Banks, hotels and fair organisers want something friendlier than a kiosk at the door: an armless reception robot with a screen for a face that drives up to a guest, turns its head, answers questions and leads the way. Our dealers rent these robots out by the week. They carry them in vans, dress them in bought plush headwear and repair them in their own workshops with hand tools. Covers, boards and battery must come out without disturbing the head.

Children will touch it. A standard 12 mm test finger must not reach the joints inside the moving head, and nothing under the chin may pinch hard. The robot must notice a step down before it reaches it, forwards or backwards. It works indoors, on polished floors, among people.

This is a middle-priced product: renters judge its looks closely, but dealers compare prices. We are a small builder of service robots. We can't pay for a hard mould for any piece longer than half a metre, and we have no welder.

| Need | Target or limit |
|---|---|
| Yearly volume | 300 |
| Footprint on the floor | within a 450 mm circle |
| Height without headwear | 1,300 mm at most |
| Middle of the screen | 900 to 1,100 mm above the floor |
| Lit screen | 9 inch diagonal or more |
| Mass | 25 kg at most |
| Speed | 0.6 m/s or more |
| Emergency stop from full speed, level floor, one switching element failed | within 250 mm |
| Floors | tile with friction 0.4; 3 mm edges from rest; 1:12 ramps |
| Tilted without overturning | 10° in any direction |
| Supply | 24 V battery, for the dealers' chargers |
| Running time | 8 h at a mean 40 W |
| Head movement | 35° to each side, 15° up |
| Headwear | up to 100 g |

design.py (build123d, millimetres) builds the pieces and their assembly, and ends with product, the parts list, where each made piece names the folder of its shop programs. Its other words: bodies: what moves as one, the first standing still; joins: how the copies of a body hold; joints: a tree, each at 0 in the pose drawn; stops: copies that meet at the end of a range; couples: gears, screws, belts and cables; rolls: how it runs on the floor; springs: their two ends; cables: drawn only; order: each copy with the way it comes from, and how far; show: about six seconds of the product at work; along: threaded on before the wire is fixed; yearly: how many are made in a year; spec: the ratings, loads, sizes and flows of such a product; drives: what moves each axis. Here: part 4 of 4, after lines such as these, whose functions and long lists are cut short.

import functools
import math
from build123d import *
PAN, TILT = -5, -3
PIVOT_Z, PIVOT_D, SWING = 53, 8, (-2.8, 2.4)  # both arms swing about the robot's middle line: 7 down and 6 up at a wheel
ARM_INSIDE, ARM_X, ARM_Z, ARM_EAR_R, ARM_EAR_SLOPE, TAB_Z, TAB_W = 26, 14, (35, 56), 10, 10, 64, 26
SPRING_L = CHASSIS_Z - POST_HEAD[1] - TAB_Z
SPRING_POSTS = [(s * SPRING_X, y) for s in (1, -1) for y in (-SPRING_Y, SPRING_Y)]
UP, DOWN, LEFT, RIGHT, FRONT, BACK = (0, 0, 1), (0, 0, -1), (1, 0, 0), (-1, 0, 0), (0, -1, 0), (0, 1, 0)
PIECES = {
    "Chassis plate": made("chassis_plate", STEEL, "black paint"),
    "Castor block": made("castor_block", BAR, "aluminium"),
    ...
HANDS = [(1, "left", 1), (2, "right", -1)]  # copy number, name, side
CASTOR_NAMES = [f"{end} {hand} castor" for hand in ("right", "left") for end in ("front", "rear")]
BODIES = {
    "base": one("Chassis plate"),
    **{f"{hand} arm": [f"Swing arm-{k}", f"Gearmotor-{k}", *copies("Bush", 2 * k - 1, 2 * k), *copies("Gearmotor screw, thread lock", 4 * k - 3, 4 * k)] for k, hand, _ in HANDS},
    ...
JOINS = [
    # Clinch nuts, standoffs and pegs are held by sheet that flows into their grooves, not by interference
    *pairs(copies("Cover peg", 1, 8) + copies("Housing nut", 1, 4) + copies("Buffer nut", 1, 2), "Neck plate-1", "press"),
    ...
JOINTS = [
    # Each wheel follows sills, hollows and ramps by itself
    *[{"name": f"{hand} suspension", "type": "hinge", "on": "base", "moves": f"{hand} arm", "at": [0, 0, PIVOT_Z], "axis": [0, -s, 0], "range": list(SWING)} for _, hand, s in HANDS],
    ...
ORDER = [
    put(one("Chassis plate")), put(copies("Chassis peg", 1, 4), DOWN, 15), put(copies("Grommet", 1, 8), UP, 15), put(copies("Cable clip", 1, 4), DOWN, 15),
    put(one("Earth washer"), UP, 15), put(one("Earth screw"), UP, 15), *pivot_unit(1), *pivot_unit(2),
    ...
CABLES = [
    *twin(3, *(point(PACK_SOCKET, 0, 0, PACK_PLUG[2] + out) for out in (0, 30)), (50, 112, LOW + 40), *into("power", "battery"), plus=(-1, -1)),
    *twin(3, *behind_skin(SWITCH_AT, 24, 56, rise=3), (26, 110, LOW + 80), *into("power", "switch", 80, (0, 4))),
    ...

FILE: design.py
product = {
    "name": "Reception robot with a screen face",
    "yearly": 300,
    "pieces": PIECES,
    "bodies": BODIES,
    "joins": JOINS,
    "joints": JOINTS,
    "stops": [{"joint": f"{hand} suspension", "at": angle, "between": [f"Swing arm-{k}", f"{name}-{n}"]}
              for k, hand, _ in HANDS for n in (2 * k - 1, 2 * k) for angle, name in zip(SWING, ("Post washer", "Spring post"))],
    "springs": [{"copy": f"Spring-{n}", "from": ["base", [*SPRING_POSTS[n - 1], TAB_Z + SPRING_L]], "to": [f"{hand} arm", [*SPRING_POSTS[n - 1], TAB_Z]]} for k, hand, _ in HANDS for n in (2 * k - 1, 2 * k)],
    "couples": [{"follows": "pan rotor", "drive": "head pan", "between": ["Motor pulley-1", "Pan pulley-1"], "belt": "Belt-1"}],
    "drives": [  # the wheels' and the tilt's peaks are their current limits, the pan's is the stepper's holding torque through the belt
        *[{"joint": f"{hand} wheel", "by": [f"Gearmotor-{k}", f"Gearmotor shaft-{k}"], "rated": 1.5, "peak": 4, "speed": 642} for k, hand, _ in HANDS],
        {"joint": "head pan", "by": ["Stepper motor-1", "Stepper shaft-1"], "rated": 1, "peak": 1.6, "speed": 60},
        {"joint": "head tilt", "by": ["Tilt servo-1", "Servo horn-1"], "rated": 2.5, "peak": 6, "speed": 40}],
    "rolls": {"along": FRONT, "wheels": [["left wheel", "Tyre-1"], ["right wheel", "Tyre-2"], *([f"{name} wheel", f"Castor wheel-{k}"] for k, name in enumerate(CASTOR_NAMES, 1))]},
    "cables": CABLES,
    "order": ORDER,
    "show": [
        {"move": {"roll": 400}, "seconds": 1.5},
        {"move": {"head pan": 40}, "seconds": 0.8},
        {"move": {"head pan": -32}, "seconds": 1.3},
        {"move": {"head pan": -PAN, "head tilt": 21}, "seconds": 0.9},
        {"move": {"head tilt": -6}, "seconds": 0.8},
        {"move": {"head pan": 0, "head tilt": 0, "roll": 250}, "seconds": 1.2}],
    "spec": {"grams": 20000, "size": [410, 410, None], "volts": 24, "watts": 40, "run_hours": 8}}
